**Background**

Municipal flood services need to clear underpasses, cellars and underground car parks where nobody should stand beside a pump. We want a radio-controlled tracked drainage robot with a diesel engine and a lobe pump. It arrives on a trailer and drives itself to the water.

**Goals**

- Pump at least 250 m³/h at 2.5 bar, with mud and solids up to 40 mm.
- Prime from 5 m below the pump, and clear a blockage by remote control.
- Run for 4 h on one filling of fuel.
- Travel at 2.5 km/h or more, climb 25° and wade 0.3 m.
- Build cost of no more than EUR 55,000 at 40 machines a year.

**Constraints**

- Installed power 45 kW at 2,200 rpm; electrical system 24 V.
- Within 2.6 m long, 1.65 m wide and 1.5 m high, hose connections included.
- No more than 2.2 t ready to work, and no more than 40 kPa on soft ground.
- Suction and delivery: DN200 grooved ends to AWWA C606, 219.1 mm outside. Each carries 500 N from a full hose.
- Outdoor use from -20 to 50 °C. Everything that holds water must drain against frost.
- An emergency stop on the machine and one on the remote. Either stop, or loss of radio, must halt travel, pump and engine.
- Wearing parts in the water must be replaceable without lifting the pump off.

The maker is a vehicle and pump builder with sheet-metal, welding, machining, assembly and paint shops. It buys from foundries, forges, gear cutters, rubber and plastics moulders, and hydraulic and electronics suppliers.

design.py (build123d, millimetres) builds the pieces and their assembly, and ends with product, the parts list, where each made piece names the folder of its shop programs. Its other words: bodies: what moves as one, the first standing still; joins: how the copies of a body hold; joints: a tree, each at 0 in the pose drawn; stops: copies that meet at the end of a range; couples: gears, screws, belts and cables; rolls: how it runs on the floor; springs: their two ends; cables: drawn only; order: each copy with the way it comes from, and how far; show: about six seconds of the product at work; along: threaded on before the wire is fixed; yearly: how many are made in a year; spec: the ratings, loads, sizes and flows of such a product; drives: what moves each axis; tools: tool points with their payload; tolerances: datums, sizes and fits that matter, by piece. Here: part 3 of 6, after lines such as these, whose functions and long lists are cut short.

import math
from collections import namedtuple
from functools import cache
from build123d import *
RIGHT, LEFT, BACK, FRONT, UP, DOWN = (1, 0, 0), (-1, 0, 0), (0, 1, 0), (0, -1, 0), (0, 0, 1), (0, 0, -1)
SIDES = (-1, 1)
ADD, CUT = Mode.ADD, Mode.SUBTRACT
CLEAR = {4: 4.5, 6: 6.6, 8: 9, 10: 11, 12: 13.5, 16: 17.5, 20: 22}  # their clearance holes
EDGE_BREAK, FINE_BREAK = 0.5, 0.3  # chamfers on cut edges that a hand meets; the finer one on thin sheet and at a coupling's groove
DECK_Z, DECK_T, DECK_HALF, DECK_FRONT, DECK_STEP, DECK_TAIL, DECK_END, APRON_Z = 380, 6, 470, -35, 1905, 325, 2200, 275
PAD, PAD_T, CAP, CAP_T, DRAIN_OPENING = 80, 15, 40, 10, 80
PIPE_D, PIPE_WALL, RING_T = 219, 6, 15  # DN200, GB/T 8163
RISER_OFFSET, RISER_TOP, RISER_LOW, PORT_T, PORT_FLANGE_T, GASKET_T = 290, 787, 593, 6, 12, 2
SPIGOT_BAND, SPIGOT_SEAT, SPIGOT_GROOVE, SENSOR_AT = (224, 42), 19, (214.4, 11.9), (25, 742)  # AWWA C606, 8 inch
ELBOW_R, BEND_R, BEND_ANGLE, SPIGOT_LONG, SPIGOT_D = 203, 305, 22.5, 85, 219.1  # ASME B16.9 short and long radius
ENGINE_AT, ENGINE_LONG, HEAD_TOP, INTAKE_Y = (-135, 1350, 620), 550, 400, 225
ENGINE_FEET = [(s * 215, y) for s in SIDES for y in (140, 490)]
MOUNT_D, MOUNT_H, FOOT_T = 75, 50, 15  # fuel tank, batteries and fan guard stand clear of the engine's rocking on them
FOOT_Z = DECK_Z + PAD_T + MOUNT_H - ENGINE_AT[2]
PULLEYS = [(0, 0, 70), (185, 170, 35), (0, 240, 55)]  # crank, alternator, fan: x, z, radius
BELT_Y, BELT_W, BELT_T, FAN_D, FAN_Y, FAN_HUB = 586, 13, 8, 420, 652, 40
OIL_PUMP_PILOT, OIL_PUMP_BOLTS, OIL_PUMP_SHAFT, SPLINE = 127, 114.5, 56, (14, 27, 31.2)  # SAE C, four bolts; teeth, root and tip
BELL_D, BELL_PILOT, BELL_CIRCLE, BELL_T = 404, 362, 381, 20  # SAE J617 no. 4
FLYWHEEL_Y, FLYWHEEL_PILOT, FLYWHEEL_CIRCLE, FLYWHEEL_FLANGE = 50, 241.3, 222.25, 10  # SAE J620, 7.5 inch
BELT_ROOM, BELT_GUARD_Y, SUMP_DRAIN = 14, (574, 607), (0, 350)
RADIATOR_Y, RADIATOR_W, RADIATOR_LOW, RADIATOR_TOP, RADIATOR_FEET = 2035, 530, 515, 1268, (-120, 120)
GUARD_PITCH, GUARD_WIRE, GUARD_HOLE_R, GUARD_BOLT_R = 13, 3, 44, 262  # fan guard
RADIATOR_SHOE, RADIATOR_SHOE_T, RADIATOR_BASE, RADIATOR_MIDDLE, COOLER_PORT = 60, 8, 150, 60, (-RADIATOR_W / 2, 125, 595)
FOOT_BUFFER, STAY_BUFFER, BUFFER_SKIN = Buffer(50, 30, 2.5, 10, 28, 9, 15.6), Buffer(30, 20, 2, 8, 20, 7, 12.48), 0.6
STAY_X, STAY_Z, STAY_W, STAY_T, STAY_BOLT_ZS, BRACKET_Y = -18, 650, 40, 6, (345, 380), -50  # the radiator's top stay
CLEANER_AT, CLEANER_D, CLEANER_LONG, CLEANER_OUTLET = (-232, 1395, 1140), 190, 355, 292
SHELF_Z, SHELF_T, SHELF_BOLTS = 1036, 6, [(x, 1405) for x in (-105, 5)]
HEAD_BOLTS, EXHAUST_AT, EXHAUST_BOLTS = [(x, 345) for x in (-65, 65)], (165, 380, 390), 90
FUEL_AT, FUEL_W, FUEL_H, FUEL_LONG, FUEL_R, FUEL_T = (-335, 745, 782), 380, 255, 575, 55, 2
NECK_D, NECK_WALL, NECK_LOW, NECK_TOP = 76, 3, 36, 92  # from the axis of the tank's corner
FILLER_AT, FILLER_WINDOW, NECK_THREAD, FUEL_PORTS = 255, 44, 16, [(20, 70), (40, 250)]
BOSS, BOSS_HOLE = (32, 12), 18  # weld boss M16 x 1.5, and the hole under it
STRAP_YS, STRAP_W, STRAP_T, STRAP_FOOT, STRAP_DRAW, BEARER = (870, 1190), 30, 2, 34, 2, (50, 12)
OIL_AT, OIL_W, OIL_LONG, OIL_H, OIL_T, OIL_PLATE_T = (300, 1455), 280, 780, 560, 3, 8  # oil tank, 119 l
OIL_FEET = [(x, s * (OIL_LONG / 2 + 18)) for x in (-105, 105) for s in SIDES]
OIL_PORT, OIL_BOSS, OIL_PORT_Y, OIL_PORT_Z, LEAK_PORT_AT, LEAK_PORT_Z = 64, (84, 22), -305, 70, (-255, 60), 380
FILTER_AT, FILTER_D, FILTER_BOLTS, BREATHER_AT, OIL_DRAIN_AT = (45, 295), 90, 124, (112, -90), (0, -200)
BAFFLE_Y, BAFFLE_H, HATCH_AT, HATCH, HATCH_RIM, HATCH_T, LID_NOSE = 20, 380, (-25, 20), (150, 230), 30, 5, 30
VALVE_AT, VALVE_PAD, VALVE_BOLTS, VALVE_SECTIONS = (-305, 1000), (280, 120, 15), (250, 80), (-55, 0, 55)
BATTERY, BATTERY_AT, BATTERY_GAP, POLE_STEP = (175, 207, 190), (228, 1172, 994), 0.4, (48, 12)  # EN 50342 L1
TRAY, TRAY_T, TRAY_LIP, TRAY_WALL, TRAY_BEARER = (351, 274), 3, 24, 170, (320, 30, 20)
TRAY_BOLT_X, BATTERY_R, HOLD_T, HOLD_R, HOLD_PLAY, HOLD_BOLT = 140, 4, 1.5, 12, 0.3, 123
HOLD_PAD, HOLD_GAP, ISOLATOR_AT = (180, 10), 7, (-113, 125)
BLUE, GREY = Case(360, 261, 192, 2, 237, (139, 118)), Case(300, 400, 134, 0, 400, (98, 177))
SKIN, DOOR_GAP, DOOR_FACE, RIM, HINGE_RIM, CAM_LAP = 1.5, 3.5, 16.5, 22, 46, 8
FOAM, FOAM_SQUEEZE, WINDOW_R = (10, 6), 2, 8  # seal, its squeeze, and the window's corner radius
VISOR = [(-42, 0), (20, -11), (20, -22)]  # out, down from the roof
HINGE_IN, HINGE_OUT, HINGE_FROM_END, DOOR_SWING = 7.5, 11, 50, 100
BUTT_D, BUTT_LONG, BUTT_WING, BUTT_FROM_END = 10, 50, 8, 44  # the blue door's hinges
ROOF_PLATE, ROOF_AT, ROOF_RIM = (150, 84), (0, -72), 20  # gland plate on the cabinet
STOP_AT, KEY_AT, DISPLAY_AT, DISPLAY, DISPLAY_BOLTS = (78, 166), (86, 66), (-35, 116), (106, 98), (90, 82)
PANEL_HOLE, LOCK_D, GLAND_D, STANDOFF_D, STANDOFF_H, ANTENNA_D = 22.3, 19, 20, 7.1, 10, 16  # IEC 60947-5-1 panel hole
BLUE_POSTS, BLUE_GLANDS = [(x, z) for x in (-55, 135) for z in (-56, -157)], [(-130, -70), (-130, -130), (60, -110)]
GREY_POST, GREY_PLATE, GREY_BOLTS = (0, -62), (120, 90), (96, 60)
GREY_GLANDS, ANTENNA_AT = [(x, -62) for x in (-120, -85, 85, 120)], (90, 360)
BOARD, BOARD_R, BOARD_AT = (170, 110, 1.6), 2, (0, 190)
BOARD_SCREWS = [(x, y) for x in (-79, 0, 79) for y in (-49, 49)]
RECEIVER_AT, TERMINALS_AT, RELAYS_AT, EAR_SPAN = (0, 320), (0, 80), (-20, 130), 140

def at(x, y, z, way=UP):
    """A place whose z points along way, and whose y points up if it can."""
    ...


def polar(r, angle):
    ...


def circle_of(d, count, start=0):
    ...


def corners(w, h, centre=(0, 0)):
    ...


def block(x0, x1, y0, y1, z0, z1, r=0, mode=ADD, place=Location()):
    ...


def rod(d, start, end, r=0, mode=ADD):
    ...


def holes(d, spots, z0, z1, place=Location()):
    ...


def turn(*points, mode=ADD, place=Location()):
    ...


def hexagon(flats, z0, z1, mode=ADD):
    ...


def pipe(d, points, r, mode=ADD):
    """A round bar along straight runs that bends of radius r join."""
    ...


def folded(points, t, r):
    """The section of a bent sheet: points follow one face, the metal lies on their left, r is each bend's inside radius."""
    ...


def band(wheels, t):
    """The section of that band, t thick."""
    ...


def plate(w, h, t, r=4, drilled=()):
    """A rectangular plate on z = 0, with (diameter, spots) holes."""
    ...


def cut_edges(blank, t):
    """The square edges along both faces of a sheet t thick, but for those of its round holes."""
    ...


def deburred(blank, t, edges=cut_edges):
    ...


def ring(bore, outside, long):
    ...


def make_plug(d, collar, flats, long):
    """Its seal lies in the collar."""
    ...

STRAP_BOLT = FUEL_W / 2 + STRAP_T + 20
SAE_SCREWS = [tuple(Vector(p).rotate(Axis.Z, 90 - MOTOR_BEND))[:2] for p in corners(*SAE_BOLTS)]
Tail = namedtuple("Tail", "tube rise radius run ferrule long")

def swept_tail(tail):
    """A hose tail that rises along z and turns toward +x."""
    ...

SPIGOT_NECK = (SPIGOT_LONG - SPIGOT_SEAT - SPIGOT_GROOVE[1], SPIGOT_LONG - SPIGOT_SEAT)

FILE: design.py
def make_spigot():
    """DN200 grooved end for a clamp coupling."""
    bore, end, (low, high), (band, band_end), groove = PIPE_D - 2 * PIPE_WALL - 4, SPIGOT_LONG, SPIGOT_NECK, SPIGOT_BAND, SPIGOT_GROOVE[0]
    with BuildPart() as spigot:
        turn((bore + 4, 0), (PIPE_D - 4, 0), (PIPE_D, 2), (PIPE_D, 14), (band, 18), (band, band_end), (SPIGOT_D, band_end), (SPIGOT_D, low), (groove, low), (groove, high),
             (SPIGOT_D, high), (SPIGOT_D, end - 1), (SPIGOT_D - 2, end), (bore + 3, end), (bore, end - 3), (bore, 8))
        for z, size in ((band_end, EDGE_BREAK), (low, FINE_BREAK), (high, FINE_BREAK)):
            chamfer(spigot.edges().filter_by(GeomType.CIRCLE).filter_by_position(Axis.Z, z - 0.01, z + 0.01).sort_by(SortBy.RADIUS)[-1], size)
    return spigot.part


def make_transmitter():
    with BuildPart() as sensor:
        turn((0, -BOSS[1]), (16, -BOSS[1]), (16, 0), (21, 0), (21, 50), (12, 52), (12, 64), (0, 64))
        hexagon(22, 0, 10)
    return sensor.part


# Engine: its origin is where the crank's axis meets the bell plate's outer face

OIL_PUMP_SCREWS = corners(OIL_PUMP_BOLTS, OIL_PUMP_BOLTS)
INTAKE_END = Vector(CLEANER_AT) + Vector(CLEANER_OUTLET, 105, 0) - Vector(ENGINE_AT)
EXHAUST_SCREWS = [(0, s * EXHAUST_BOLTS / 2) for s in SIDES]
HEAD_FACE, HEAD_BACK, BELL_SCREWS, FLYWHEEL_SCREWS = 110, ENGINE_LONG - 10, circle_of(BELL_CIRCLE, 12, 15), circle_of(FLYWHEEL_CIRCLE, 8, 22.5)
STAY_SCREWS = [(STAY_X, z) for z in STAY_BOLT_ZS]
STARTER_POST, ALTERNATOR_POST, ENGINE_PLUG, ENGINE_EARTH = (-210, 120, 20), (185, 445, 195), (-305, 380, 150), (140, 100, 160)
FUEL_INLETS = [(-170, 285, 110), (-200, 285, 160)]
WATER_OUT, WATER_IN = (80, 515, 440), (-170, 585, -65)


def on_axis(x=0, z=0):
    return at(x, 0, z, BACK)


def make_engine():
    with BuildPart() as engine:
        turn((0, BELL_T), (BELL_D, BELL_T), (BELL_D, 100), (0, 100), place=on_axis())  # flywheel housing
        block(100, 152, 100, 115, 130, 172, r=4)  # earth lug
        block(-115, 115, 95, ENGINE_LONG, -60, 285, r=10)
        block(-150, 150, 98, ENGINE_LONG, -105, 45, r=20)  # crankcase
        block(-120, 120, 170, 460, -205, -90, r=25)  # sump
        add(at(*SUMP_DRAIN, -205, DOWN) * make_plug(16, 21, 17, 12))
        block(-105, 105, HEAD_FACE, HEAD_BACK, 275, HEAD_TOP, r=6)
        block(-70, 70, 135, 520, 370, 452, r=22)  # rocker cover
        rod(46, (0, 440, 440), (0, 440, 474), r=5)
        block(-225, 120, ENGINE_LONG - 14, ENGINE_LONG + 18, -85, 205, r=12)  # timing case
        block(-240, -95, 170, 525, 335, 415, r=26)  # intake manifold
        for y in (215, 305, 395, 485):
            rod(34, (-235, y, 400), (-80, y, 415), r=6)
        pipe(68, [(-115, INTAKE_Y, 400), (-115, INTAKE_Y, INTAKE_END.Z), (INTAKE_END.X, INTAKE_Y, INTAKE_END.Z), INTAKE_END], 56)
        block(-225, -105, 300, ENGINE_LONG, 60, 200, r=14)  # injection pump
        block(-285, -262, 345, 560, 115, 345, r=9)  # governor housing
        block(-270, -215, 400, 520, 140, 380, r=12)
        rod(90, (-292, 470, 260), (-270, 470, 260), r=5)
        pipe(14, [(-225, 510, 400), (-250, 510, 445), (-90, 510, 445), (-60, 510, 425)], 18)  # lifting bail
        for k, y in enumerate((260, 350, 440, 462)):  # injection pipes
            pipe(7, [(-205, 308 + 10 * k, 190), (-205, 308 + 10 * k, 235), (-251, y, 300 + 10 * k), (-251, y, 442), (-88, y, 442), (-88, y, 390)], 14)
        block(95, 190, 170, 500, 300, 370, r=25)  # exhaust manifold
        add(Pos(*EXHAUST_AT) * Pos(0, 0, -26) * plate(64, 120, 26, 20))
        holes(10, EXHAUST_SCREWS, -18, 0, Pos(*EXHAUST_AT))
        rod(96, (0, ENGINE_LONG - 5, PULLEYS[2][1]), (0, ENGINE_LONG + 24, PULLEYS[2][1]))  # water pump
        turn((0, 570), (25, 570), (25, 590), (32, 590), (32, 600), (0, 600), place=on_axis(*PULLEYS[2][:2]))
        rod(38, (*WATER_OUT[:2], 380), WATER_OUT)
        rod(38, (WATER_IN[0], 545, WATER_IN[2]), WATER_IN)
        for x, y, z in FUEL_INLETS:
            rod(14, (x, y, z), (x, 310, z))
        block(ENGINE_PLUG[0], -275, ENGINE_PLUG[1] - 20, ENGINE_PLUG[1] + 20, ENGINE_PLUG[2] - 18, ENGINE_PLUG[2] + 18, r=3)
        for x, y in ENGINE_FEET:
            s = math.copysign(1, x)
            block(*sorted((s * 135, x + s * 35)), y - 35, y + 35, FOOT_Z, FOOT_Z + FOOT_T)
            block(*sorted((s * 135, s * 160)), y - 35, y + 35, FOOT_Z, -60)
        holes(CLEAR[12], ENGINE_FEET, FOOT_Z, FOOT_Z + FOOT_T)
        turn((0, 0), (BELL_PILOT, 0), (BELL_PILOT, 85.1), (60.2, 85.1), (60.2, 299.9), (90.2, 299.9), (90.2, 320.1), (60.2, 320.1), (60.2, 575), (0, 575), mode=CUT,
             place=on_axis())
        holes(10, BELL_SCREWS, BELL_T, BELL_T + 25, on_axis())
        holes(10, STAY_SCREWS, 0, 20, at(0, HEAD_BACK, 0, FRONT))
        holes(10, [(-x, z) for x, z in HEAD_BOLTS], HEAD_FACE, HEAD_FACE + 20, on_axis())
    return engine.part


def make_starter():
    x = STARTER_POST[0]
    with BuildPart() as starter:
        rod(96, (x, 101, -55), (x, 330, -55), r=8)
        rod(56, (x, 130, 12), (x, 250, 12), r=5)
        rod(10, (x, 135, STARTER_POST[2]), STARTER_POST)
        block(-175, -150, 190, 290, -75, -35)
    return starter.part


FUSE_T, FUSE_POSTS = 8, [(-30, 0, 20), (-54, 0, 20)]


def make_stud_fuses():
    """Screwed on the starter's stud; the two thin leads start at its posts."""
    with BuildPart() as holder:
        with BuildSketch():
            with Locations((-27, 0)):
                SlotOverall(76, 22)
        extrude(amount=FUSE_T)
        Hole(5)
        for x, y, z in FUSE_POSTS:
            block(x - 10, x + 10, -10, 10, FUSE_T, z - 5, r=1)
            rod(6, (x, y, FUSE_T), (x, y, z))
    return holder.part


def make_alternator():
    x, z, _ = PULLEYS[1]
    with BuildPart() as alternator:
        rod(124, (x, 455, z), (x, 572, z), r=12)
        block(115, 165, 500, 535, 90, 130)
        rod(10, ALTERNATOR_POST, (x, 460, ALTERNATOR_POST[2]))
        turn((0, 570), (17, 570), (17, 590), (24, 590), (24, 600), (0, 600), place=on_axis(x, z))
    return alternator.part


def make_oil_filter():
    with BuildPart() as part:
        rod(84, (-205, 400, -85), (-205, 400, 50), r=10)
        block(-175, -150, 380, 420, -20, 20)
    return part.part


def pulley(r):
    """Points of a V-pulley's rim, along the engine's y."""
    return [(2 * r + 14, BELT_Y - 5), (2 * r + 14, BELT_Y - 0.5), (2 * r, BELT_Y - 0.5), (2 * r, BELT_Y + BELT_W + 0.5), (2 * r + 14, BELT_Y + BELT_W + 0.5),
            (2 * r + 14, BELT_Y + BELT_W + 5)]


def make_crankshaft():
    """With flywheel, thrust collar and pulley; along z."""
    y = FLYWHEEL_Y
    with BuildPart() as crank:
        turn((0, y + 15), (52, y + 15), (52, y), (FLYWHEEL_PILOT, y), (FLYWHEEL_PILOT, y - 8), (320, y - 8), (320, 85), (60, 85), (60, 300), (90, 300), (90, 320), (60, 320),
             (60, BELT_Y - 5), *pulley(PULLEYS[0][2]), (0, BELT_Y + BELT_W + 5))
        holes(8, FLYWHEEL_SCREWS, y, y + 20)
    return crank.part


def spline(play, z0, z1, mode=ADD):
    teeth, root, tip = SPLINE
    tooth = [(root, -0.32), (tip, -0.16), (tip, 0.16), (root, 0.32)]
    face = Face(Wire.make_polygon([(*polar((d + play) / 2, 360 * (k + f) / teeth), z0) for k in range(teeth) for d, f in tooth]))
    add(Solid.extrude(face, (0, 0, z1 - z0)), mode=mode)


def make_flywheel_flange():
    y, d = FLYWHEEL_Y, FLYWHEEL_PILOT - 0.06
    with BuildPart() as flange:
        turn((176, 26), (196, 26), (196, y - FLYWHEEL_FLANGE), (d, y - FLYWHEEL_FLANGE), (d, y), (176, y))
        holes(CLEAR[8], FLYWHEEL_SCREWS, y - FLYWHEEL_FLANGE, y)
    return flange.part


def make_flywheel_rubber():
    with BuildPart() as rubber:
        turn((70, 22), (176, 26), (176, FLYWHEEL_Y - 4), (70, FLYWHEEL_Y - 2))
    return rubber.part


def make_splined_hub():
    with BuildPart() as hub:
        turn((0, 14), (70, 14), (70, FLYWHEEL_Y - 2), (0, FLYWHEEL_Y - 2))
        spline(0.1, 14, FLYWHEEL_Y, CUT)
    return hub.part


def make_bell_plate():
    """Closes the flywheel housing, and centres the oil pump."""
    d = BELL_PILOT - 0.06
    with BuildPart() as part:
        turn((OIL_PUMP_PILOT, 0), (BELL_D, 0), (BELL_D, BELL_T), (d, BELL_T), (d, BELL_T + 4), (d - 20, BELL_T + 4), (d - 20, BELL_T), (OIL_PUMP_PILOT, BELL_T))
        holes(CLEAR[10], BELL_SCREWS, 0, BELL_T)
        holes(12, OIL_PUMP_SCREWS, 0, BELL_T)
    return part.part


def make_belt_guard():
    """A closed shell round the belt and its three pulleys; only their shafts pass through it."""
    def around(room):
        return Plane.XZ * Face(band(PULLEYS, room).outer_wire())

    (front, back), t = BELT_GUARD_Y, 1.5
    with BuildPart() as guard:
        extrude(Pos(0, front, 0) * around(BELT_ROOM + t), back - front, dir=BACK)
        extrude(Pos(0, front + t, 0) * around(BELT_ROOM), back - front - 2 * t, dir=BACK, mode=CUT)
        for (x, z, r), d in zip(PULLEYS, (68, 25, 33)):
            holes(d, [(0, 0)], front, front + t, on_axis(x, z))
        holes(68, [(0, 0)], back - t, back, on_axis(*PULLEYS[2][:2]))
    return guard.part


def make_fan():
    front, back = FAN_Y - FAN_HUB / 2, FAN_Y + FAN_HUB / 2
    with BuildPart() as fan:
        turn((25.2, BELT_Y - 5), *pulley(PULLEYS[2][2]), (60, BELT_Y + BELT_W + 5), (60, front), (130, front), (130, back), (0, back), (0, 600.1), (32.2, 600.1),
             (32.2, 589.9), (25.2, 589.9))
        add([Rot(0, 0, 360 * k / 7) * Pos((FAN_D + 110) / 4, 0, FAN_Y) * Rot(28, 0, 0) * plate((FAN_D - 110) / 2, 72, 3, 12) for k in range(7)])
    return fan.part


def make_alternator_pulley():
    with BuildPart() as part:
        turn((17.2, BELT_Y - 5), *pulley(PULLEYS[1][2]), (0, BELT_Y + BELT_W + 5), (0, 600.1), (24.2, 600.1), (24.2, 589.9), (17.2, 589.9))
    return part.part


def make_fan_belt():
    with BuildPart() as belt:
        extrude(Plane.XZ * band(PULLEYS, BELT_T), BELT_W, dir=BACK)
    return belt.part


def make_mount_foot():
    with BuildPart() as foot:
        turn((0, -13), (12, -13), (12, 0), (MOUNT_D, 0), (MOUNT_D, 3), (0, 3))
    return foot.part


def make_mount_rubber():
    with BuildPart() as rubber:
        turn((0, 3), (MOUNT_D, 3), (MOUNT_D - 6, MOUNT_H / 2), (MOUNT_D, MOUNT_H - 3), (22, MOUNT_H - 3), (22, MOUNT_H - 20), (0, MOUNT_H - 20))
    return rubber.part


def make_mount_top():
    with BuildPart() as top:
        turn((0, MOUNT_H - 20), (22, MOUNT_H - 20), (22, MOUNT_H - 3), (MOUNT_D, MOUNT_H - 3), (MOUNT_D, MOUNT_H), (12, MOUNT_H), (12, MOUNT_H - 17), (0, MOUNT_H - 17))
    return top.part


OIL_SUCTION = (75, OIL_AT[1] + OIL_PORT_Y - ENGINE_AT[1], DECK_Z + PAD_T + OIL_PLATE_T + OIL_PORT_Z - ENGINE_AT[2])  # in line with the tank's strainer
OIL_PRESSURE, OIL_DRAIN, OIL_SIGNAL = at(0, -312, 50) * Rot(0, 0, -15), (25, -108, 112), (-52, -215, 108)


def make_oil_pump():
    """Load-sensing piston pump, in the engine's coordinates."""
    with BuildPart() as pump:
        add(at(0, 0, 0, FRONT) * plate(148, 148, 20, 16, [(CLEAR[12] + 0.5, OIL_PUMP_SCREWS)]))
        turn((0, -265), (170, -265), (184, -250), (184, -120), (126, -70), (126, 0), (OIL_PUMP_PILOT - 0.06, 0), (OIL_PUMP_PILOT - 0.06, 12), (0, 12), place=on_axis())
        block(-40, 40, -240, -130, 80, 130, r=8)  # regulator
        rod(20, (*OIL_DRAIN[:2], 60), OIL_DRAIN)
        rod(14, (-30, *OIL_SIGNAL[1:]), OIL_SIGNAL)
        pipe(76, [(0, OIL_SUCTION[1], -60), (0, *OIL_SUCTION[1:]), OIL_SUCTION], 50)
        block(-56, 56, -362, -255, -40, OIL_PRESSURE.position.Z, r=5)  # port block, SAE J518, 1 inch
        holes(12, SAE_SCREWS, -20, 0, OIL_PRESSURE)
        turn((0, -60.1), (50.2, -60.1), (50.2, -19.9), (32.2, -19.9), (32.2, 12), (0, 12), mode=CUT, place=on_axis())
    return pump.part


def make_oil_pump_shaft():
    with BuildPart() as shaft:
        turn((0, -60), (50, -60), (50, -20), (32, -20), (32, 13), (0, 13))
        spline(0, 13, OIL_PUMP_SHAFT)
    return shaft.part


def make_buffer_foot(buffer):
    """z = 0 lies on what its stud is screwed into."""
    d, _, t, thread, long, _, _ = buffer
    with BuildPart() as foot:
        turn((0, -long), (thread, -long), (thread, 0), (d - BUFFER_SKIN, 0), (d - BUFFER_SKIN, t), (0, t))
        chamfer(foot.faces().sort_by(Axis.Z)[0].edges(), 0.12 * thread)
    return foot.part


def make_buffer_top(buffer):
    d, high, t, thread, _, deep, bush = buffer
    with BuildPart() as top:
        turn((0, high - deep - 1), (bush, high - deep - 1), (bush, high - t), (d - BUFFER_SKIN, high - t), (d - BUFFER_SKIN, high), (0, high))
        holes(thread, [(0, 0)], high - deep, high)
    return top.part


def make_buffer_rubber(buffer):
    d, high, t, _, _, deep, bush = buffer
    with BuildPart() as rubber:
        rod(d, (0, 0, t), (0, 0, high - t))
        holes(bush + 0.04, [(0, 0)], high - deep - 1.02, high)
    return rubber.part


FAN_Z = ENGINE_AT[2] + PULLEYS[2][1] - RADIATOR_LOW
RADIATOR_STUBS = [(WATER_OUT[0], -45, 680), (WATER_IN[0], -45, 40)]
SHROUD_Y, GUARD_SCREWS = -65, circle_of(2 * GUARD_BOLT_R, 4, 45)
GUARD_PLACE = at(0, SHROUD_Y, FAN_Z, FRONT)
RADIATOR_SCREWS = [(x, RADIATOR_MIDDLE + s * RADIATOR_BASE / 2) for x in RADIATOR_FEET for s in SIDES]
STAY_SEAT = at(STAY_X, BRACKET_Y, STAY_Z, FRONT)


def make_radiator():
    """Its origin is the middle of the bottom tank's lower edge on the engine's side."""
    half, top = RADIATOR_W / 2, RADIATOR_TOP - RADIATOR_LOW
    tank = top - 135
    with BuildPart() as radiator:
        block(20 - half, half - 20, 5, 85, 60, tank)
        block(8 - half, half - 8, -8, 92, tank - 2, top, r=18)
        block(-half, half, -14, 92, tank - 4, tank + 6)  # the header's seam
        block(8 - half, half - 8, 0, 90, 6, 70, r=5)
        for s in SIDES:
            block(*sorted((s * half, s * (half - 22))), -12, 92, 4, top - 6, r=4)
        for x in RADIATOR_FEET:
            add(Pos(x, RADIATOR_MIDDLE) * plate(RADIATOR_SHOE, RADIATOR_BASE + FOOT_BUFFER.d, RADIATOR_SHOE_T))
        holes(CLEAR[10], RADIATOR_SCREWS, 0, RADIATOR_SHOE_T)
        block(24 - half, half - 24, -38, 6, 95, tank - 10, r=8)  # shroud
        rod(FAN_D + 34, (0, SHROUD_Y, FAN_Z), (0, -30, FAN_Z))
        rod(FAN_D + 26, (0, SHROUD_Y, FAN_Z), (0, 0, FAN_Z), mode=CUT)
        for x, z in GUARD_SCREWS:
            rod(20, (x, SHROUD_Y, FAN_Z + z), (x, -30, FAN_Z + z))
        holes(8, GUARD_SCREWS, -14, 0, GUARD_PLACE)
        with BuildSketch(Plane.XZ.offset(5)):  # stay bracket under the filler
            Polygon((STAY_X - 30, tank - 40), (STAY_X + 30, tank - 40), (STAY_X + 14, top - 4), (STAY_X - 14, top - 4), align=None)
        extrude(amount=-BRACKET_Y - 5)
        holes(STAY_BUFFER.thread, [(0, 0)], -STAY_BUFFER.stud - 3, 0, STAY_SEAT)
        rod(44, (0, 30, top - 5), (0, 30, top + 10))
        rod(64, (0, 30, top + 8), (0, 30, top + 18), r=3)
        block(-225, -130, -16, 0, tank + 55, tank + 85, r=6)
        for x, y, z in RADIATOR_STUBS:
            rod(38, (x, y, z), (x, 10, z))
    return radiator.part


def make_side_screw():
    """The head of a screw that holds a side channel."""
    with BuildPart() as screw:
        rod(17, (0, 0, 0), (0, 0, 1.5))
        hexagon(13, 1.5, 6.8)
    return screw.part


def make_radiator_stay():
    """From the back of the cylinder head to the buffer on the radiator's bracket."""
    foot, head = ENGINE_AT[1] + HEAD_BACK, RADIATOR_Y + BRACKET_Y - STAY_BUFFER.high - STAY_T
    low, high = ENGINE_AT[2] + STAY_BOLT_ZS[0], RADIATOR_LOW + STAY_Z
    path = [(head, high + 20), (head, high - 35), (foot, ENGINE_AT[2] + HEAD_TOP + 20), (foot, low - 15)]
    with BuildPart() as stay:
        extrude(Plane.YZ * folded(path, STAY_T, 8), STAY_W / 2, both=True)
        holes(CLEAR[10], [(0, ENGINE_AT[2] + z) for z in STAY_BOLT_ZS], 0, STAY_T, at(0, foot, 0, BACK))
        holes(CLEAR[8] + 1, [(0, high)], 0, STAY_T, at(0, head, 0, BACK))
    return stay.part


def make_fan_guard():
    """One half, on the side +x."""
    rings = range(GUARD_HOLE_R, FAN_D // 2 + 2 * GUARD_PITCH, GUARD_PITCH)
    with BuildPart() as guard:
        with BuildSketch():
            for r in reversed(rings):
                Circle(r + GUARD_WIRE)
                Circle(r, mode=CUT)
            for angle, end in ((-88, rings[-1]), (-45, GUARD_BOLT_R), (0, rings[-1]), (45, GUARD_BOLT_R), (88, rings[-1])):
                with Locations(Rot(0, 0, angle) * Pos((GUARD_HOLE_R + end) / 2 + 1, 0)):
                    Rectangle(end - GUARD_HOLE_R, GUARD_WIRE + 1)
            with Locations(*GUARD_SCREWS[::3]):
                Circle(10)
                Circle(CLEAR[8] / 2, mode=CUT)
            split(bisect_by=Plane.YZ.offset(0.3))
        extrude(amount=GUARD_WIRE)
    return guard.part


COOLER_OUTLET = (RADIATOR_W / 2 + 25, 125, 110)


def make_oil_cooler():
    half = RADIATOR_W / 2
    with BuildPart() as cooler:
        block(50 - half, half - 50, 100, 150, 80, 620)
        for s in SIDES:
            block(*sorted((s * half, s * (half - 55))), 92, 158, 70, 630, r=5)
        with Locations(*[(0, 150, 100 + 20 * k) for k in range(26)]):
            Box(RADIATOR_W - 120, 10, 9, mode=CUT)
        rod(36, (half - 5, *COOLER_OUTLET[1:]), COOLER_OUTLET)
        holes(33, [(0, 0)], -14, 0, at(*COOLER_PORT, LEFT))
    return cooler.part


CLEANER_FEET = [(x - CLEANER_AT[0], y - CLEANER_AT[1]) for x, y in SHELF_BOLTS]
CLEANER_SEAT = SHELF_Z - CLEANER_AT[2]
RAIN_CAP_X = 248


def make_air_cleaner():
    """Its origin is the middle of the lid; it lies along +x."""
    d, r = CLEANER_D, CLEANER_D / 2
    with BuildPart() as cleaner:
        turn((0, 10), (84, 10), (100, 0), (d - 12, 0), (d, 8), (d, 48), (d + 8, 50), (d + 8, 62), (d - 4, 64), (d - 4, CLEANER_LONG - 16), (d - 36, CLEANER_LONG),
             (0, CLEANER_LONG), place=at(0, 0, 0, RIGHT))
        for x in (88, 182, 300):  # rolled beads
            rod(d, (x - 4, 0, 0), (x + 4, 0, 0), r=2.5)
        for x, y in CLEANER_FEET:
            rod(d + 2, (x - 16, 0, 0), (x + 16, 0, 0))
            block(x - 16, x + 16, -30, 50, CLEANER_SEAT, -70)
        holes(8, CLEANER_FEET, CLEANER_SEAT, CLEANER_SEAT + 16)
        turn((0, r - 20), (70, r - 20), (70, 136), (146, 132), (150, 138), (132, 158), (90, 174), (40, 181), (0, 182), place=Pos(RAIN_CAP_X, 0, 0))
        rod(80, (CLEANER_OUTLET, 60, 0), (CLEANER_OUTLET, 120, 0))
        rod(68, (CLEANER_OUTLET, 105, 0), (CLEANER_OUTLET, 120, 0), mode=CUT)
        block(30, 75, -12, 12, r - 4, r + 22, r=4)  # the lid's catch
    return cleaner.part


def make_cleaner_knob():
    with BuildPart() as knob:
        turn((0, -10), (62, -10), (62, 6), (44, 14), (0, 16))
    return knob.part

def make_cleaner_buckle():
    """On the band, at z = 0."""
    with BuildPart() as buckle:
        block(-13, 13, -4, 26, 0, 12, r=3)
        rod(9, (0, -34, 7), (0, 0, 7))
    return buckle.part


SHELF_X = (-225, 30)


def make_cleaner_shelf():
    face = ENGINE_AT[1] + HEAD_FACE
    with BuildPart() as shelf:
        extrude(Plane.YZ.offset(SHELF_X[0]) * folded([(face, SHELF_Z - 100), (face, SHELF_Z), (face - 115, SHELF_Z)], SHELF_T, 8), SHELF_X[1] - SHELF_X[0], dir=RIGHT)
        holes(CLEAR[8] + 1, SHELF_BOLTS, SHELF_Z - SHELF_T, SHELF_Z)
        holes(CLEAR[10], [(ENGINE_AT[0] + x, ENGINE_AT[2] + z) for x, z in HEAD_BOLTS], 0, SHELF_T, at(0, face, 0, FRONT))
    return shelf.part


SILENCER_AT = (95, 0, 130)


def make_silencer():
    # Stands on its inlet elbow behind the batteries, with a heat shield toward the top hose
    x, _, z = SILENCER_AT
    with BuildPart() as silencer:
        with BuildSketch(Plane.XZ.offset(-60)):
            with Locations((x, z)):
                Circle(82)
                Circle(81, mode=CUT)
            split(bisect_by=Plane.YZ.offset(x), keep=Keep.BOTTOM)
        extrude(amount=-135)
        for y in (80, 170):
            rod(12, (x - 81.5, y, z), (x, y, z))
        add(plate(64, 120, 10, 20, [(CLEAR[10], EXHAUST_SCREWS)]))
        pipe(50, [(0, 0, 5), (0, 0, z), (x, 0, z)], 50)
        rod(140, (x, -110, z), (x, 190, z), r=16)
        pipe(50, [(x, 145, z + 25), (390, 145, z + 25), (460, 145, z - 5)], 80)
        rod(45, (460, 145, z - 5), (425, 145, z + 10), mode=CUT)
    return silencer.part


# Fuel tank: its origin is the middle of its lower front edge; it lies along +y

FILLER_CORNER = (FUEL_R - FUEL_W / 2, FUEL_H - FUEL_R)
FILLER_PLACE = at(FILLER_CORNER[0], FILLER_AT, FILLER_CORNER[1], (-1, 0, 1))


def fuel_shell_blank():
    half = FUEL_W / 2
    path = [(0.2, 0), (half, 0), (half, FUEL_H), (-half, FUEL_H), (-half, 0), (-0.2, 0)]
    with BuildPart() as shell:
        extrude(Plane.XZ * folded(path, FUEL_T, FUEL_R - FUEL_T), FUEL_LONG, dir=BACK)
        with BuildSketch(Plane.XZ.offset(-FILLER_AT)):
            Polygon(FILLER_CORNER, *[Vector(FILLER_CORNER) + Vector(polar(2 * FUEL_R, a)) for a in (113, 157)], align=None)
        extrude(amount=FILLER_WINDOW / 2, both=True, mode=CUT)
        holes(BOSS_HOLE, FUEL_PORTS, FUEL_H - FUEL_T, FUEL_H)
    return shell.part


def fuel_shell_rims(blank, t):
    """The outer edge of each end; the inner one melts into the weld."""
    def outermost(edge):
        x, _, z = edge @ 0.5
        return math.hypot(max(abs(x) - FUEL_W / 2 + FUEL_R, 0), max(abs(z - FUEL_H / 2) - FUEL_H / 2 + FUEL_R, 0)) > FUEL_R - 0.01

    rims = cut_edges(blank, t).group_by(Axis.Y)
    return (rims[0] + rims[-1]).filter_by(outermost)


def make_fuel_shell():
    return deburred(fuel_shell_blank(), FUEL_T, fuel_shell_rims)


def make_fuel_end():
    return plate(FUEL_W - 2 * FUEL_T - 0.4, FUEL_H - 2 * FUEL_T - 0.4, FUEL_T, FUEL_R - FUEL_T - 0.2)


def make_weld_boss():
    return ring(16, *BOSS)


def make_filler_neck():
    """Saddled on the tank's corner, whose axis is x."""
    with BuildPart() as neck:
        add(Pos(0, 0, NECK_LOW) * ring(NECK_D - 2 * NECK_WALL, NECK_D, NECK_TOP - NECK_LOW))
        rod(2 * FUEL_R, (-50, 0, 0), (50, 0, 0), mode=CUT)
    return neck.part


def make_filler_cap():
    with BuildPart() as cap:
        turn((NECK_D, 79), (NECK_D + 3, 77), (NECK_D + 3, 72), (100, 72), (104, 76), (104, 112), (92, 122), (0, 124), (0, NECK_TOP), (NECK_D, NECK_TOP))
        with Locations((0, 0, 100)):
            with PolarLocations(54, 14):
                Cylinder(5, 44, mode=CUT)
    return cap.part


def hat_strap(half, high, foot, bolt, t, r, draw=0):
    """Lies over something 2 x half wide and high tall; draw: what is left under its feet for the bolts to take up."""
    path = [(foot, draw + t), (half + t, draw + t), (half + t, high + t), (-half - t, high + t), (-half - t, draw + t), (-foot, draw + t)]
    with BuildPart() as strap:
        extrude(Plane.XZ * folded(path, t, (2, r, r, 2)), STRAP_W / 2, both=True)
        holes(CLEAR[8], [(s * bolt, 0) for s in SIDES], 0, 10)
    return strap.part


def tank_strap_blank():
    return hat_strap(FUEL_W / 2, FUEL_H, FUEL_W / 2 + STRAP_T + STRAP_FOOT, STRAP_BOLT, STRAP_T, FUEL_R, STRAP_DRAW)


def make_tank_strap():
    return deburred(tank_strap_blank(), STRAP_T)


# Oil tank: its origin is the middle of its floor's underside

OIL_PORT_PLACE = at(-OIL_W / 2, OIL_PORT_Y, OIL_PORT_Z, LEFT)
LEAK_PORTS = [at(-OIL_W / 2, LEAK_PORT_AT[0], LEAK_PORT_Z, LEFT), at(LEAK_PORT_AT[1], OIL_LONG / 2, LEAK_PORT_Z, BACK)]
HATCH_SCREWS = [(a * (HATCH[0] + HATCH_RIM) / 2, b * (HATCH[1] + HATCH_RIM) / 2) for a in (-1, 0, 1) for b in (-1, 0, 1) if a or b]
FILTER_SCREWS = [(FILTER_AT[0] + s * FILTER_BOLTS / 2, FILTER_AT[1]) for s in SIDES]


def outer_wall_blank():
    """The front end and the outer side."""
    w, long = OIL_W / 2, OIL_LONG / 2
    with BuildPart() as wall:
        extrude(folded([(OIL_T - w, -long), (w, -long), (w, long)], OIL_T, 4), OIL_H, dir=UP)
    return wall.part


def wall_end(blank, t):
    """The end that laps the other wall; the other edges melt into the welds."""
    return cut_edges(blank, t).group_by(Axis.Y)[-1]


def make_outer_wall():
    return deburred(outer_wall_blank(), OIL_T, wall_end)


def make_inner_wall():
    with BuildPart() as wall:
        add(Rot(0, 0, 180) * outer_wall_blank())
        holes(OIL_PORT + 2, [(0, 0)], -OIL_T, 0, OIL_PORT_PLACE)
        for port in LEAK_PORTS:
            holes(BOSS_HOLE, [(0, 0)], -OIL_T, 0, port)
    return wall.part


def make_baffle():
    """The returning oil must rise over it; its cut corners let the tank drain."""
    half = OIL_W / 2 - OIL_T
    with BuildPart() as baffle:
        with BuildSketch():
            Polygon((25 - half, 0), (half - 25, 0), (half, 25), (half, BAFFLE_H), (-half, BAFFLE_H), (-half, 25), align=None)
        extrude(amount=OIL_T)
    return baffle.part


def oil_floor_blank():
    return plate(OIL_W + 10, OIL_LONG + 70, OIL_PLATE_T, drilled=[(CLEAR[12], OIL_FEET), (24, [OIL_DRAIN_AT])])


def make_oil_floor():
    return deburred(oil_floor_blank(), OIL_PLATE_T)


def oil_lid_blank():
    """Its nose carries the batteries' front bearer."""
    with BuildPart() as lid:
        with BuildSketch():
            with Locations((0, -LID_NOSE / 2)):
                RectangleRounded(OIL_W + 10, OIL_LONG + 10 + LID_NOSE, 4)
            with Locations(HATCH_AT):
                RectangleRounded(*HATCH, 20, mode=CUT)
        extrude(amount=OIL_PLATE_T)
        for d, spots in ((FILTER_D + 1, [FILTER_AT]), (8, FILTER_SCREWS), (16, [BREATHER_AT])):
            holes(d, spots, 0, OIL_PLATE_T)
        holes(8, HATCH_SCREWS, 0, OIL_PLATE_T, Pos(*HATCH_AT))
    return lid.part


def make_oil_lid():
    return deburred(oil_lid_blank(), OIL_PLATE_T)


def hatch_plate(t):
    return plate(*[side + 2 * HATCH_RIM for side in HATCH], t, 15, [(CLEAR[8], HATCH_SCREWS)])


def make_hatch():
    return hatch_plate(HATCH_T)


def make_hatch_gasket():
    return hatch_plate(GASKET_T) - plate(*HATCH, GASKET_T, 20)


def make_oil_boss():
    return ring(OIL_PORT, *OIL_BOSS)


def make_suction_strainer():
    with BuildPart() as strainer:
        turn((0, -250), (60, -250), (60, -20), (OIL_PORT, -20), (OIL_PORT, 0), (63, 0), (63, 40), (0, 40))
        hexagon(75, 0, 12)
        holes(55, [(0, 0)], -20, 40)
        holes(58, [(0, 0)], -248, -20)
    return strainer.part


FILTER_INLET = (-70, 0, 35)


def make_return_filter():
    with BuildPart() as part:
        turn((0, -220), (FILTER_D, -220), (FILTER_D, 0), (100, 0), (100, 62), (84, 72), (0, 72))
        add(plate(60, FILTER_BOLTS + 26, 10, 20, [(CLEAR[8], [(0, s * FILTER_BOLTS / 2) for s in SIDES])]))
        rod(36, (0, 0, FILTER_INLET[2]), FILTER_INLET)
    return part.part


def make_breather():
    with BuildPart() as breather:
        turn((0, -180), (5, -180), (5, -8), (16, -8), (16, 0), (26, 0), (26, 16), (58, 18), (58, 48), (46, 56), (0, 56))
    return breather.part


VALVE_TOP, COIL_Y, COIL_Z, VALVE_INLET, VALVE_SIGNAL = 125, 105, 45, (150, 0, 50), (100, 0)
VALVE_PORTS = [(x, s * 24) for x in VALVE_SECTIONS for s in SIDES] + [(-100, 0)]
VALVE_STUD, VALVE_PITCH, VALVE_THREAD = 33.25, 2.309, 14  # G 1 to ISO 228
VALVE_TAIL, VALVE_NUT = Tail(30, 70, 42, 120, 44, 50), (41, 26)
TAILED_PORTS, TAIL_TURNS = (VALVE_PORTS[0], VALVE_PORTS[6]), (205, 90)  # tails point at the pump motor's rear port and at the cooler


def make_valve_bank():
    with BuildPart() as valve:
        add(plate(VALVE_PAD[0], VALVE_PAD[1] - 14, 12, 6, [(CLEAR[10], corners(*VALVE_BOLTS))]))
        for x in VALVE_SECTIONS:
            block(x - 27, x + 27, -52, 52, 8, 100, r=3)
            rod(44, (x, -COIL_Y, COIL_Z), (x, COIL_Y, COIL_Z), r=4)
            for s in SIDES:
                block(x - 14, x + 14, s * 82 - 14, s * 82 + 14, COIL_Z + 15, COIL_Z + 45, r=2)  # EN 175301-803 plug
        block(-120, 120, -26, 26, 8, 96, r=3)
        rod(40, (110, *VALVE_INLET[1:]), VALVE_INLET)
        rod(14, (*VALVE_SIGNAL, 90), (*VALVE_SIGNAL, VALVE_TOP))
        for x, y in VALVE_PORTS:
            rod(VALVE_STUD, (x, y, 90), (x, y, VALVE_TOP))
    return valve.part


def make_valve_tail():
    """Its swivel nut draws it onto the end of the valve's stud, at z = 0."""
    flats, high = VALVE_NUT
    with BuildPart() as tail:
        swept_tail(VALVE_TAIL)
        hexagon(flats, -VALVE_THREAD, high - VALVE_THREAD)
        holes(VALVE_STUD, [(0, 0)], -VALVE_THREAD, 0)
    return tail.part


# Batteries: the tray's origin is the middle of its top face

BATTERY_XS = [s * (BATTERY[0] + BATTERY_GAP) / 2 for s in SIDES]
BATTERY_POLES = [((BATTERY[0] - POLE_STEP[0]) / 2, s * 72) for s in SIDES]
TRAY_SCREWS = [(x, s * HOLD_BOLT) for x in (-TRAY_BOLT_X, 0, TRAY_BOLT_X) for s in SIDES]  # the middle pair also holds the strap
ISOLATOR_PLACE = at(TRAY[0] / 2 + TRAY_T, *ISOLATOR_AT, RIGHT)


def make_battery():
    """Its poles stand on a step along the side +x."""
    (w, d, h), (step, sunk) = BATTERY, POLE_STEP
    with BuildPart() as battery:
        block(3 - w / 2, w / 2 - 3, 3 - d / 2, d / 2 - 3, 0, h - 20, r=4)
        block(-w / 2, w / 2, -d / 2, d / 2, h - 30, h, r=BATTERY_R)
        block(-w / 2, w / 2, -d / 2, d / 2, 0, 12, r=3)
        for x, y in corners(w - 15, d - 15):  # corner ribs
            block(x - 7, x + 7, y - 7, y + 7, 6, h - 24, r=3)
        block(w / 2 - step, w, -d, d, h - sunk, h, mode=CUT)
        for x, y in BATTERY_POLES:
            rod(18, (x, y, h - sunk), (x, y, h))
    return battery.part


def make_pole_cover():
    with BuildPart() as cover:
        block(-22, 22, -62, 22, 0, 26, r=5)
        holes(18, [(0, 0)], 0, 12)
    return cover.part


def battery_tray_blank():
    half = TRAY[0] / 2 + TRAY_T
    with BuildPart() as tray:
        extrude(Plane.XZ * folded([(-half, TRAY_LIP), (-half, -TRAY_T), (half, -TRAY_T), (half, TRAY_WALL)], TRAY_T, 3), TRAY[1] / 2, both=True)
        holes(CLEAR[8], TRAY_SCREWS, -TRAY_T, 0)
        holes(CLEAR[8], [(0, s * 30) for s in SIDES], -TRAY_T, 0, ISOLATOR_PLACE)
    return tray.part


def make_battery_tray():
    return deburred(battery_tray_blank(), TRAY_T)


def tray_bearer_blank():
    return plate(*TRAY_BEARER, drilled=[(8, [(x, 0) for x, y in TRAY_SCREWS[::2]])])


def make_tray_bearer():
    return deburred(tray_bearer_blank(), TRAY_BEARER[2])


def battery_strap_blank():
    return hat_strap(BATTERY[1] / 2 + HOLD_PLAY, BATTERY[2] + HOLD_GAP, TRAY[1] / 2 - 2, HOLD_BOLT, HOLD_T, HOLD_R)


def make_battery_strap():
    return deburred(battery_strap_blank(), HOLD_T)


def make_battery_pad():
    """Under the strap, at its free height; it takes up the batteries' tolerance."""
    return plate(STRAP_W, *HOLD_PAD, 1)


def make_isolator():
    with BuildPart() as body:
        add(plate(56, 80, 26, 8))
        holes(8, [(0, s * 30) for s in SIDES], 0, 10)
        for x in (-14, 14):
            rod(10, (x, -52, 13), (x, -38, 13))
        turn((0, 14), (22.1, 14), (22.1, 19.1), (16.1, 19.1), (16.1, 26), (0, 26), mode=CUT)
    return body.part


def make_isolator_key():
    with BuildPart() as key:
        turn((0, 14), (22, 14), (22, 19), (16, 19), (16, 26), (22, 26), (22, 40), (0, 40))
        block(-24, 24, -7, 7, 36, 56, r=4)
    return key.part


# Control boxes


def box_profile(case):
    roof = [(z, case.h + y) for z, y in VISOR] if case is BLUE else [(0, case.h)]
    return roof[::-1] + [(-case.deep, case.h), (-case.deep, 0), (0, 0)]


def ears(centre):
    return [(centre[0] + s * EAR_SPAN / 2, centre[1]) for s in SIDES]


BLUE_STANDOFFS = ears(RELAYS_AT)
GREY_STANDOFFS = [(BOARD_AT[0] + x, BOARD_AT[1] + y) for x, y in BOARD_SCREWS] + ears(RECEIVER_AT) + ears(TERMINALS_AT)
GREY_SCREWS = corners(*GREY_BOLTS, GREY_POST)
ROOF_PLACE = at(ROOF_AT[0], GREY.h, ROOF_AT[1], BACK)
ROOF_SCREWS = [(a * (ROOF_PLATE[0] - ROOF_RIM) / 2, b * (ROOF_PLATE[1] - ROOF_RIM) / 2) for a in (-1, 0, 1) for b in SIDES]
FLOOR_PLACE = at(0, 0, 0, FRONT)  # x across, y out of the door


def roof_opening(t):
    return plate(*[side - 2 * ROOF_RIM for side in ROOF_PLATE], t)


def box_body(case, bolts, glands, standoffs):
    """Floor, back and roof, folded from one blank."""
    section = Plane((0, 0, 0), UP, LEFT)
    with BuildPart() as body:
        extrude(section * folded(box_profile(case), SKIN, SKIN), case.w / 2 - SKIN, both=True)
        holes(CLEAR[8], bolts, -SKIN, 0, FLOOR_PLACE)
        holes(GLAND_D + 0.4, glands, -SKIN, 0, FLOOR_PLACE)
        holes(STANDOFF_D, standoffs, -case.deep, SKIN - case.deep)
        if case is GREY:
            holes(ANTENNA_D + 0.4, [ANTENNA_AT], -case.deep, SKIN - case.deep)
            holes(STANDOFF_D, ROOF_SCREWS, -SKIN, 0, ROOF_PLACE)
            add(ROOF_PLACE * Pos(0, 0, -SKIN) * roof_opening(SKIN), mode=CUT)
    return body.part


def box_side(case):
    with BuildPart() as side:
        with BuildSketch() as face:
            Polygon(*box_profile(case), *([(0, case.h + VISOR[-1][1])] if case is BLUE else []), align=None)
            fillet(face.vertices().group_by(Axis.X)[0], 2 * SKIN)
        extrude(amount=SKIN)
    return side.part


def window_size(case):
    return case.w - RIM - HINGE_RIM, case.door_high - case.door_low - 2 * RIM


def window_place(case):
    return Pos((HINGE_RIM - RIM) / 2, (case.door_low + case.door_high) / 2)


def window(case, grow=0):
    with BuildSketch() as sketch:
        with Locations(window_place(case)):
            RectangleRounded(*[side + 2 * grow for side in window_size(case)], WINDOW_R + grow)
    return sketch.sketch


def rain_lip(case):
    """Half of the lip that stands round the window, and presses into the door's seal."""
    a, b = [side / 2 + SKIN for side in window_size(case)]
    with BuildPart() as lip:
        extrude(folded([(0, -b), (a, -b), (a, b), (0, b)], SKIN, WINDOW_R), DOOR_FACE - SKIN - FOAM[1] + FOAM_SQUEEZE, dir=UP)
    return lip.part


def box_frame(case):
    top = case.h - (10.5 if case is BLUE else SKIN)
    with BuildPart() as frame:
        block(SKIN - case.w / 2, case.w / 2 - SKIN, SKIN, top, -SKIN, 0)
        extrude(window(case), -SKIN, mode=CUT)
    return frame.part


def door_seal(case):
    """At its free height; the shut door squeezes it by a third."""
    inside = Pos(0, 0, DOOR_FACE - SKIN)
    with BuildPart() as seal:
        extrude(inside * window(case, (SKIN + FOAM[0]) / 2), -FOAM[1])
        extrude(inside * window(case, (SKIN - FOAM[0]) / 2), -FOAM[1], mode=CUT)
    return seal.part


DISPLAY_SCREWS = corners(*DISPLAY_BOLTS, DISPLAY_AT)


def box_door(case):
    """A tray with four flanges."""
    half, low, high, bend = case.w / 2, case.door_low, case.door_high, 2 * SKIN
    across = folded([(half, DOOR_GAP), (half, DOOR_FACE), (-half, DOOR_FACE), (-half, DOOR_GAP)], SKIN, SKIN)
    upright = folded([(high, DOOR_GAP), (high, DOOR_FACE), (low, DOOR_FACE), (low, DOOR_GAP)], SKIN, SKIN)
    with BuildPart() as door:
        extrude(Plane.XZ.offset(-low - bend) * across, high - low - 2 * bend, dir=BACK)
        extrude(Plane.YZ * upright, half - bend, both=True)
        holes(LOCK_D + 0.3, [case.lock], 0, DOOR_FACE)
        if case is BLUE:
            holes(PANEL_HOLE, [STOP_AT, KEY_AT], 0, DOOR_FACE)
            holes(CLEAR[4], DISPLAY_SCREWS, 0, DOOR_FACE)
            with BuildSketch():
                with Locations(DISPLAY_AT):
                    RectangleRounded(78, 68, 3)
            extrude(amount=DOOR_FACE, mode=CUT)
    return door.part


def door_rims(blank, t):
    """The flanges' free edges."""
    return cut_edges(blank, t).group_by(Axis.Z)[0]


def blue_body_blank():
    return box_body(BLUE, BLUE_POSTS, BLUE_GLANDS, BLUE_STANDOFFS)


def make_blue_body():
    return deburred(blue_body_blank(), SKIN)


def blue_side_blank():
    return box_side(BLUE)


def make_blue_side():
    return deburred(blue_side_blank(), SKIN)


def make_blue_frame():
    return box_frame(BLUE)


def make_blue_lip():
    return rain_lip(BLUE)


def make_blue_seal():
    return door_seal(BLUE)


def blue_door_blank():
    return box_door(BLUE)


def make_blue_door():
    return deburred(blue_door_blank(), SKIN, door_rims)


def cabinet_body_blank():
    return box_body(GREY, GREY_SCREWS, GREY_GLANDS, GREY_STANDOFFS)


def make_cabinet_body():
    return deburred(cabinet_body_blank(), SKIN)


def cabinet_side_blank():
    return box_side(GREY)


def make_cabinet_side():
    return deburred(cabinet_side_blank(), SKIN)


def make_cabinet_frame():
    return box_frame(GREY)


def make_cabinet_lip():
    return rain_lip(GREY)


def make_cabinet_seal():
    return door_seal(GREY)


def cabinet_door_blank():
    return box_door(GREY)


def make_cabinet_door():
    return deburred(cabinet_door_blank(), SKIN, door_rims)


def make_roof_plate(t=SKIN):
    return plate(*ROOF_PLATE, t, drilled=[(CLEAR[4], ROOF_SCREWS)])


def make_roof_gasket():
    return make_roof_plate(GASKET_T) - roof_opening(GASKET_T)


def hinge_stop(start):
    face = Face(Wire.make_polygon([(2.2, 0, 0), (3.8, 0, 0), (3.8, 0, 4), (2.2, 0, 4)]))
    return Solid.revolve(face, (360 - DOOR_SWING) / 2, Axis.Z).rotate(Axis.Z, start)


def make_butt_foot():
    """The lower half of an outside hinge, with its pin; z points down, x across the door and y out of it."""
    d, end = BUTT_D, BUTT_LONG / 2
    with BuildPart() as foot:
        turn((0, -16), (6.6, -16), (6.6, -14), (5, -14), (5, 0), (d, 0), (d, end - 3), (d - 4, end), (0, end))
        block(0, d / 2, -BUTT_WING, 0, 4, end - 4)
    return foot.part


def make_butt_leaf():
    """Its heel meets the box's side when the door is open."""
    d, end = BUTT_D, BUTT_LONG / 2
    with BuildPart() as leaf:
        turn((5.1, 0), (d, 0), (d, 3 - end), (d - 4, -end), (0, -end), (0, -16.1), (6.7, -16.1), (6.7, -13.9), (5.1, -13.9))
        block(3.5, d / 2, 0, BUTT_WING, 4 - end, -4)
        block(0, d / 2, -BUTT_WING, -3.5, 4 - end, -4, place=Rot(0, 0, -DOOR_SWING))
    return leaf.part


def make_hinge_foot():
    """Concealed hinge about z: x runs across the door, y points out of it."""
    with BuildPart() as foot:
        turn((0, -14), (7.6, -14), (7.6, 0), (4, 0), (4, 12), (5.6, 12), (5.6, 14), (0, 14))
        block(0, 24, -2.5, 2.5, -14, 0)
        block(16, 24, -HINGE_OUT, 2.5, -14, 0)
        add(hinge_stop(DOOR_SWING))
    return foot.part


def make_hinge_leaf():
    with BuildPart() as leaf:
        turn((4.1, 4), (7.6, 4), (7.6, 18), (0, 18), (0, 14.1), (5.7, 14.1), (5.7, 11.9), (4.1, 11.9))
        block(3, 22, 0, DOOR_FACE - SKIN - HINGE_OUT, 4, 18)
        add(hinge_stop((DOOR_SWING - 360) / 2))
    return leaf.part


LOCK_DEEP = DOOR_FACE + SKIN


def lock_barrel(handle):
    """z = 0 is the door's face."""
    with BuildPart() as barrel:
        turn((0, -LOCK_DEEP + 0.2), (LOCK_D, -LOCK_DEEP + 0.2), (LOCK_D, 0), (24, 0), (24, 4), (21, 6), (0, 6))
        if handle:
            with BuildSketch():
                with Locations((0, 18)):
                    SlotOverall(90, 26, rotation=90)
            extrude(amount=3)
            block(-7, 7, 14, 56, 1, 9, r=3)
        Hole(6.55)
    return barrel.part


def make_lock_barrel():
    return lock_barrel(False)


def make_handle_barrel():
    return lock_barrel(True)


def lock_cam(case):
    reach = case.w / 2 - RIM + CAM_LAP - case.lock[0]
    with BuildPart() as cam:
        rod(13, (0, 0, -LOCK_DEEP), (0, 0, 6))
        with BuildSketch(Plane.XY.offset(-LOCK_DEEP)):
            with Locations(((reach - 10) / 2, 0)):
                SlotOverall(reach + 10, 20)
        extrude(amount=-4.5)
        with BuildSketch(Plane.YZ.offset(10)):  # ramps, which draw the door onto its seal
            for s in SIDES:
                Polygon(*[(s * 0.5, -LOCK_DEEP), (s * 10, -LOCK_DEEP), (s * 10, -LOCK_DEEP - 3.8)][::s], align=None)
        extrude(amount=reach, dir=RIGHT, mode=CUT)
        block(-1, 1, -3.8, 3.8, -8, 6, mode=CUT)
    return cam.part


def make_lock_cam():
    return lock_cam(BLUE)


def make_handle_cam():
    return lock_cam(GREY)


def key_bow(z):
    """A key's bow about z, with a spare key on a ring."""
    eye = z + 6
    for bow, hole in (((0, z), (0, eye)), ((-30, eye), (-23.6, eye))):
        rod(22, (-1, *bow), (1, *bow))
        rod(5, (-1, *hole), (1, *hole), mode=CUT)
    block(-1, 1, -54, -38, eye - 3.8, eye + 3.8)
    add(Pos(0, -11.8, eye) * Solid.make_torus(10, 0.9))


def make_door_key():
    with BuildPart() as key:
        block(-1, 1, -3.8, 3.8, -8, 12)
        key_bow(19)
    return key.part


def make_panel_collar():
    """The 22 mm body of the stop button and of the key switch."""
    with BuildPart() as collar:
        turn((0, -13), (22, -13), (22, 0), (29.5, 0), (29.5, 9.5), (27, 11), (0, 11))
    return collar.part


def make_stop_head():
    with BuildPart() as head:
        turn((0, 11), (18, 11), (18, 20), (38, 20), (40, 22), (40, 29), (34, 36), (20, 39), (0, 39))
    return head.part


def make_contact_block():
    with BuildPart() as contacts:
        block(-15, 15, -15, 15, -19, -13, r=2)
        for x in (-10, 0.3):
            block(x, x + 9.7, -19, 19, -47, -18)
    return contacts.part


SWITCH_SQUARE = (-6, 6, -6, 6, -18, -13)  # keys the contact block


def make_switch_contacts():
    with BuildPart() as contacts:
        add(make_contact_block())
        block(*SWITCH_SQUARE, mode=CUT)
    return contacts.part


def make_key_switch():
    with BuildPart() as switch:
        add(make_panel_collar())
        block(*SWITCH_SQUARE)
        rod(19, (0, 0, 11), (0, 0, 13))
        block(-1, 1, -4, 4, 12, 24)
        key_bow(31)
    return switch.part


SCREEN_AT, SCREEN = (-8, 10), (58, 34)
DISPLAY_KEYS = [(x, -28) for x in (-36, -18, 0, 18, 36)]


def make_controller():
    with BuildPart() as unit:
        add(plate(*DISPLAY, 9, 8))
        block(-38, 38, -33, 33, -40, 0)
        block(-30, 30, -30, -18, -50, -40)  # plug-in terminals
        holes(4, corners(*DISPLAY_BOLTS), 0, 7.5)
        for y in (-4, 10, 24):
            rod(9, (36, y, 8), (36, y, 10))
    return unit.part


def make_screen():
    return plate(*SCREEN, 0.8, 2)


def make_panel_key():
    with BuildPart() as key:
        turn((0, 0), (14, 0), (14, 1), (12, 1.5), (0, 1.5))
    return key.part


def make_gland():
    with BuildPart() as gland:
        turn((0, -9), (GLAND_D, -9), (GLAND_D, 0), (21, 0), (21, 12), (24, 12), (24, 22), (18, 27), (0, 27))
        hexagon(25, 0, 6.5)
        Hole(6.5)
    return gland.part


def make_standoff():
    return ring(4, STANDOFF_D, STANDOFF_H)


def make_driver_board():
    return plate(*BOARD, BOARD_R, [(4.3, BOARD_SCREWS)])


def eared():
    add(plate(EAR_SPAN + 16, 30, 2, 4, [(CLEAR[4], ears((0, 0)))]))


RECEIVER_GLANDS = (-42, -20, 42)  # stop relay, serial port, supply


def make_receiver():
    with BuildPart() as receiver:
        eared()
        block(-58, 58, -36, 36, 0, 36, r=5)
        rod(9, (20, 30, 20), (20, 46, 20))  # antenna socket
        for x in RECEIVER_GLANDS:
            rod(14, (x, -46, 20), (x, -30, 20))
    return receiver.part


def make_terminals():
    with BuildPart() as terminals:
        eared()
        for k in range(14):
            block(8 * k - 56, 8 * k - 48.4, -22, 22, 1, 40)
    return terminals.part


def make_relay_block():
    with BuildPart() as relays:
        eared()
        block(-58, 58, -36, 36, 0, 22, r=3)
        for x in (-38, -4):
            block(x - 14, x + 14, -14, 14, 20, 52, r=2)
        for x in (24, 36, 48):
            block(x - 3, x + 3, -10, 10, 20, 36)  # blade fuses
    return relays.part


def make_antenna():
    with BuildPart() as antenna:
        turn((0, -12), (ANTENNA_D, -12), (ANTENNA_D, 0), (46, 0), (46, 5), (36, 11), (0, 12))
    return antenna.part


# Where each copy stands. Lists run from the near track to the far one, and from the gear end of the pump to its cover

HERE, FLIP = Location(), Rot(180, 0, 0)
